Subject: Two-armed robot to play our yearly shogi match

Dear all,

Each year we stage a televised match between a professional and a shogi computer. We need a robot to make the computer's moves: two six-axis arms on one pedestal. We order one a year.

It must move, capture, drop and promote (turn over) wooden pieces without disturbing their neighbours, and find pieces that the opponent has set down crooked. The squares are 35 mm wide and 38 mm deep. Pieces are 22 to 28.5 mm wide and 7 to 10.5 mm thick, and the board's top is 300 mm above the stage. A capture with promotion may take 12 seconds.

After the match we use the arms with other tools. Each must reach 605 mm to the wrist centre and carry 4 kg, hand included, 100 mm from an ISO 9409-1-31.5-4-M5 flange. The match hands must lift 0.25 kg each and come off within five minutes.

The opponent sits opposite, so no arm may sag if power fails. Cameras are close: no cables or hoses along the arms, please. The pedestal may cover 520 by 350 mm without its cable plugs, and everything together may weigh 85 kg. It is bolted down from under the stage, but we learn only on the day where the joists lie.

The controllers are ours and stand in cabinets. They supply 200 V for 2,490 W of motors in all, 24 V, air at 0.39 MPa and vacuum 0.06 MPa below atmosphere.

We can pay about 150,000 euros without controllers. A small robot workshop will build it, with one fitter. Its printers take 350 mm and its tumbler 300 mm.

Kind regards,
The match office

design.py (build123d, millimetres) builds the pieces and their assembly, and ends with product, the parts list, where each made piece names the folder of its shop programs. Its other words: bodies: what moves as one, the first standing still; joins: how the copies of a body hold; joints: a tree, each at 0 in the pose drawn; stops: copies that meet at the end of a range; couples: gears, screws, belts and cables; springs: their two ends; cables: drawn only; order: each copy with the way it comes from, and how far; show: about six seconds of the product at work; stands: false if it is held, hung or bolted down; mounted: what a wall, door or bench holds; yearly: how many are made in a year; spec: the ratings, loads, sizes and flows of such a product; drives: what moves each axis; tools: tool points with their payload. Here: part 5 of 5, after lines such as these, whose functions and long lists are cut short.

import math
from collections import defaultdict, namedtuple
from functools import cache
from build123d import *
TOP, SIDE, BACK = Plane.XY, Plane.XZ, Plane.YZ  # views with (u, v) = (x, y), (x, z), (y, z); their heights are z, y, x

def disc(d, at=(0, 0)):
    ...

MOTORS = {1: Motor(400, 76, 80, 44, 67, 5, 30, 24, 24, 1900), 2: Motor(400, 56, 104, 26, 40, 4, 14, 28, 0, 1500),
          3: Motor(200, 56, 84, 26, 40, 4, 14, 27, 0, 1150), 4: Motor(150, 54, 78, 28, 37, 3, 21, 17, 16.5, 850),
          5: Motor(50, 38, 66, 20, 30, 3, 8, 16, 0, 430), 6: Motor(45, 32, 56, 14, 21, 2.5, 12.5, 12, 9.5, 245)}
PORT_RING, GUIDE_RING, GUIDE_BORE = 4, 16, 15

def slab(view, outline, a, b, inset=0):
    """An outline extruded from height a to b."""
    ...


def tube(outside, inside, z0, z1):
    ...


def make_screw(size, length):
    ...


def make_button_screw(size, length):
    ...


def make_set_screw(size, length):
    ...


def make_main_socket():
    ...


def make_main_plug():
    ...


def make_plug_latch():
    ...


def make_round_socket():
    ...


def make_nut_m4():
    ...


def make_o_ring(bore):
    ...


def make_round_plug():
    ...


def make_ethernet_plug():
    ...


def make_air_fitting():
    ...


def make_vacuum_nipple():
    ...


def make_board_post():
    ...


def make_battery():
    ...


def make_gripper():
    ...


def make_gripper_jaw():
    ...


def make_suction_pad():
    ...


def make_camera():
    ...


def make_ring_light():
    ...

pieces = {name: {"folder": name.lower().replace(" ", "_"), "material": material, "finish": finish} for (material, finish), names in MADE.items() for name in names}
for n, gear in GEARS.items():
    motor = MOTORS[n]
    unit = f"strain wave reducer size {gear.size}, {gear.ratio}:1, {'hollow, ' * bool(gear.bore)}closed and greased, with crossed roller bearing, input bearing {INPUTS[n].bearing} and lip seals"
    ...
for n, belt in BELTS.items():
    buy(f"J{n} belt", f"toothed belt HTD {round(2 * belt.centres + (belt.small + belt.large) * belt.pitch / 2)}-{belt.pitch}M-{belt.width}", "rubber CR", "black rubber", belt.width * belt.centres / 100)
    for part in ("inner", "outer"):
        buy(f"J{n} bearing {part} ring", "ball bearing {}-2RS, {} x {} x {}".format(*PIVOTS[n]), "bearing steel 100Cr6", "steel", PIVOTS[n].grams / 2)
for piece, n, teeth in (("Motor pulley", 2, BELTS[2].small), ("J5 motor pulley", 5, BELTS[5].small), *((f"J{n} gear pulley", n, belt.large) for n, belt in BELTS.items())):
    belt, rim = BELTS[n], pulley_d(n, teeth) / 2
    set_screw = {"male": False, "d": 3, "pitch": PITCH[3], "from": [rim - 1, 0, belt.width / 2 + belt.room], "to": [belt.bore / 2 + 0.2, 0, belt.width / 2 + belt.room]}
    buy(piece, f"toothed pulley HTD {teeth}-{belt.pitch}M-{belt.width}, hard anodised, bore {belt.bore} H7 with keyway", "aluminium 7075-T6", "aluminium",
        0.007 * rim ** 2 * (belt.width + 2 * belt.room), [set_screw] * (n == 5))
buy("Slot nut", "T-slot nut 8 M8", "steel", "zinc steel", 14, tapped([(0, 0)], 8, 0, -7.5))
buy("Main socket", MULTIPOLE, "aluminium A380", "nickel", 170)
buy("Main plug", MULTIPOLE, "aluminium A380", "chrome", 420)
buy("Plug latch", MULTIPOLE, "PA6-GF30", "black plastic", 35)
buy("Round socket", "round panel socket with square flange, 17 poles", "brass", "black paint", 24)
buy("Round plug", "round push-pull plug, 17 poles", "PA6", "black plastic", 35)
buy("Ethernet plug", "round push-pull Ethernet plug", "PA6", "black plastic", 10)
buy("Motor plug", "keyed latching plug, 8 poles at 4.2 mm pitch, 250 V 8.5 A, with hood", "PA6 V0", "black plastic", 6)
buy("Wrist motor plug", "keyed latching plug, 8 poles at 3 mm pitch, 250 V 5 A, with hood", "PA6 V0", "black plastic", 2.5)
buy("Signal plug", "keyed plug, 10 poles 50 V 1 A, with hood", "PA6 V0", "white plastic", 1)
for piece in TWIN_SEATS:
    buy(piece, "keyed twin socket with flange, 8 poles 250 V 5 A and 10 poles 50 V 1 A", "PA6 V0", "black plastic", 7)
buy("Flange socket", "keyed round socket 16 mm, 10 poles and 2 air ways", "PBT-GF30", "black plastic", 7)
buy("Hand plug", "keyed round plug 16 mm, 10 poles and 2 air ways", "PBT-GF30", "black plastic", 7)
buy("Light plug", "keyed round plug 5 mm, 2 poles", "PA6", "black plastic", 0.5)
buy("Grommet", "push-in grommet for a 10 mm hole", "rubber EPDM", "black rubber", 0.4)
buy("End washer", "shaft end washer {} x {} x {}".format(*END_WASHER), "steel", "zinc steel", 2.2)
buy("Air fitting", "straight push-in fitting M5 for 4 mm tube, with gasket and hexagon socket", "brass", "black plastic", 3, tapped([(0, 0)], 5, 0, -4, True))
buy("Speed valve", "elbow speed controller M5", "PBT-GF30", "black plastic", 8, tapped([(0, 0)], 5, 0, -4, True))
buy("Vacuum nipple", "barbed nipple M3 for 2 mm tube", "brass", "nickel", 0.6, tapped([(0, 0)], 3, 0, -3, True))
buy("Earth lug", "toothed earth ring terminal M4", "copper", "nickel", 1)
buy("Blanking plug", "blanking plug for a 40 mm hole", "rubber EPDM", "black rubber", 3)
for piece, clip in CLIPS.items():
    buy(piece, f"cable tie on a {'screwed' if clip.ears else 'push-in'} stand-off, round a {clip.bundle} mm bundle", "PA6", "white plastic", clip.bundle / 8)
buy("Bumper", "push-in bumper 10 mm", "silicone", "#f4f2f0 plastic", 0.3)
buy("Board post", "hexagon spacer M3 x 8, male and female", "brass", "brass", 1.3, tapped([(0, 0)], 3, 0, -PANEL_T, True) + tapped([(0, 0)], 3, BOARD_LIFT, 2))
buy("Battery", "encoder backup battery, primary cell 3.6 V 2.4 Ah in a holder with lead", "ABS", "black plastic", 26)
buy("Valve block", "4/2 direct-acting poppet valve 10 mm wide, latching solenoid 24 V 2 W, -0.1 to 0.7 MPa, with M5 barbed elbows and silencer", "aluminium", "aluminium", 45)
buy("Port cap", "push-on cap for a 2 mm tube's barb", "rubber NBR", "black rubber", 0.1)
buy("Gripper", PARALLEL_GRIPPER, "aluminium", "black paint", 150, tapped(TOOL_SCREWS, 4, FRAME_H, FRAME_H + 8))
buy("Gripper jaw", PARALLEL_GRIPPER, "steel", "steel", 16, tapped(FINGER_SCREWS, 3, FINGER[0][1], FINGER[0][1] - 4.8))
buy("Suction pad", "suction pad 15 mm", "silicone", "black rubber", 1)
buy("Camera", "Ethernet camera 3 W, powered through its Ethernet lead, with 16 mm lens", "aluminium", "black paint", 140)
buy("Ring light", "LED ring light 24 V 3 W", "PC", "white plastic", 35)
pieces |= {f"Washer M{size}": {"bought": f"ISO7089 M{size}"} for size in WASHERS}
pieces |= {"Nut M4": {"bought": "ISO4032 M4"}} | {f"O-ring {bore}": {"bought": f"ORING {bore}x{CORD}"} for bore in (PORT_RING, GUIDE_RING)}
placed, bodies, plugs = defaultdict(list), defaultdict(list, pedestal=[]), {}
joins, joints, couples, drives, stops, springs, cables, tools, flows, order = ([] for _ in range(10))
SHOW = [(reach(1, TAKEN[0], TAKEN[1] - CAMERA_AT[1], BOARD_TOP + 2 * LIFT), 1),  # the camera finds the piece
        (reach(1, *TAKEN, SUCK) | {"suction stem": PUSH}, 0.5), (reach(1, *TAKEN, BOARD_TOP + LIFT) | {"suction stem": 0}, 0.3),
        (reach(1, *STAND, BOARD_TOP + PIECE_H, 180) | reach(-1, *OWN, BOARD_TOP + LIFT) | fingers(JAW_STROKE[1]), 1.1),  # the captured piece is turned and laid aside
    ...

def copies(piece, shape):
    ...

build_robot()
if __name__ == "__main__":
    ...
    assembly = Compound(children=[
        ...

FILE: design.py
        *copies("O-ring 4", make_o_ring(PORT_RING)),  # O-ring 4
        *copies("Gripper", make_gripper()),  # Gripper
        *copies("Gripper jaw", make_gripper_jaw()),  # Gripper jaw
        *copies("Vacuum nipple", make_vacuum_nipple()),  # Vacuum nipple
        *copies("Suction pad", make_suction_pad()),  # Suction pad
        *copies("O-ring 16", make_o_ring(GUIDE_RING)),  # O-ring 16
        *copies("Camera", make_camera()),  # Camera
        *copies("Ring light", make_ring_light()),  # Ring light
        *copies("Round socket", make_round_socket()),  # Round socket
        *copies("Air fitting", make_air_fitting()),  # Air fitting
        *copies("Main socket", make_main_socket()),  # Main socket
        *copies("Board post", make_board_post()),  # Board post
        *copies("Battery", make_battery()),  # Battery
        *copies("Nut M4", make_nut_m4()),  # Nut M4
        *copies("Main plug", make_main_plug()),  # Main plug
        *copies("Plug latch", make_plug_latch()),  # Plug latch
        *copies("Round plug", make_round_plug()),  # Round plug
        *copies("Ethernet plug", make_ethernet_plug()),  # Ethernet plug
        *copies("Button screw M3x6", make_button_screw(3, 6)),  # Button screw M3x6
        *copies("Button screw M3x8", make_button_screw(3, 8)),  # Button screw M3x8
        *copies("Button screw M4x8", make_button_screw(4, 8)),  # Button screw M4x8
        *copies("Button screw M4x12", make_button_screw(4, 12)),  # Button screw M4x12
        *copies("Button screw M5x30", make_button_screw(5, 30)),  # Button screw M5x30
        *copies("Dowel 2x10", slab(TOP, disc(2), 0, 10)),  # Dowel 2x10
        *copies("Dowel 3x8", slab(TOP, disc(3), 0, 8)),  # Dowel 3x8
        *copies("Dowel 3x14", slab(TOP, disc(3), 0, 14)),  # Dowel 3x14
        *copies("Dowel 3x18", slab(TOP, disc(3), 0, 18)),  # Dowel 3x18
        *copies("Dowel 4x12", slab(TOP, disc(4), 0, 12)),  # Dowel 4x12
        *copies("Dowel 4x24", slab(TOP, disc(4), 0, 24)),  # Dowel 4x24
        *copies("Dowel 5x16", slab(TOP, disc(5), 0, 16)),  # Dowel 5x16
        *copies("Dowel 5x40", slab(TOP, disc(5), 0, 40)),  # Dowel 5x40
        *copies("Dowel 6x20", slab(TOP, disc(6), 0, 20)),  # Dowel 6x20
        *copies("Insert M3x6", tube(4, 3, -6, 0)),  # Insert M3x6
        *copies("Insert M4x8", tube(5, 4, -8, 0)),  # Insert M4x8
        *copies("Screw M2.5x6", make_screw(2.5, 6)),  # Screw M2.5x6
        *copies("Screw M2.5x8", make_screw(2.5, 8)),  # Screw M2.5x8
        *copies("Screw M3x5", make_screw(3, 5)),  # Screw M3x5
        *copies("Screw M3x6", make_screw(3, 6)),  # Screw M3x6
        *copies("Screw M3x8", make_screw(3, 8)),  # Screw M3x8
        *copies("Screw M3x10", make_screw(3, 10)),  # Screw M3x10
        *copies("Screw M3x16", make_screw(3, 16)),  # Screw M3x16
        *copies("Screw M3x20", make_screw(3, 20)),  # Screw M3x20
        *copies("Screw M3x25", make_screw(3, 25)),  # Screw M3x25
        *copies("Screw M4x8", make_screw(4, 8)),  # Screw M4x8
        *copies("Screw M4x10", make_screw(4, 10)),  # Screw M4x10
        *copies("Screw M4x14", make_screw(4, 14)),  # Screw M4x14
        *copies("Screw M4x16", make_screw(4, 16)),  # Screw M4x16
        *copies("Screw M4x20", make_screw(4, 20)),  # Screw M4x20
        *copies("Screw M4x30", make_screw(4, 30)),  # Screw M4x30
        *copies("Screw M5x12", make_screw(5, 12)),  # Screw M5x12
        *copies("Screw M5x16", make_screw(5, 16)),  # Screw M5x16
        *copies("Screw M5x25", make_screw(5, 25)),  # Screw M5x25
        *copies("Screw M5x30", make_screw(5, 30)),  # Screw M5x30
        *copies("Screw M6x20", make_screw(6, 20)),  # Screw M6x20
        *copies("Screw M8x20", make_screw(8, 20)),  # Screw M8x20
        *copies("Screw M8x25", make_screw(8, 25)),  # Screw M8x25
        *copies("Screw M10x35", make_screw(10, 35)),  # Screw M10x35
        *copies("Set screw M3x4", make_set_screw(3, 4)),  # Set screw M3x4
        *copies("Set screw M4x6", make_set_screw(4, 6)),  # Set screw M4x6
    ])

product = {
    "name": "Twin-arm shogi robot",
    "yearly": 1,  # one player is built for each year's match
    "pieces": pieces, "bodies": dict(bodies), "joins": joins, "joints": joints, "couples": couples, "drives": drives,
    "stops": stops, "springs": springs, "tools": tools,
    # the rails, drivers and leads are listed above cable()
    "cables": cables,
    "order": order,
    "show": [{"move": move, "seconds": seconds} for move, seconds in SHOW],
    "stands": False, "mounted": ["Floor beam-1", "Floor beam-2"],  # bolted under the stage by their lower slots
    # two arms of 28 kg; hands, shells, risers, plate and beams are an estimate of 17 kg
    "spec": {"grams": 2 * 28000 + 17000, "volts": 200, "watts": 2 * sum(m.watts for m in MOTORS.values()),  # the motors' ratings added up
             "flows": flows,  # the drilled passages of the hands; the tubes that feed them are among the cables
             "mates": [["Tool flange-1", "PCD 31.5"], ["Tool flange-2", "PCD 31.5"]]},
}
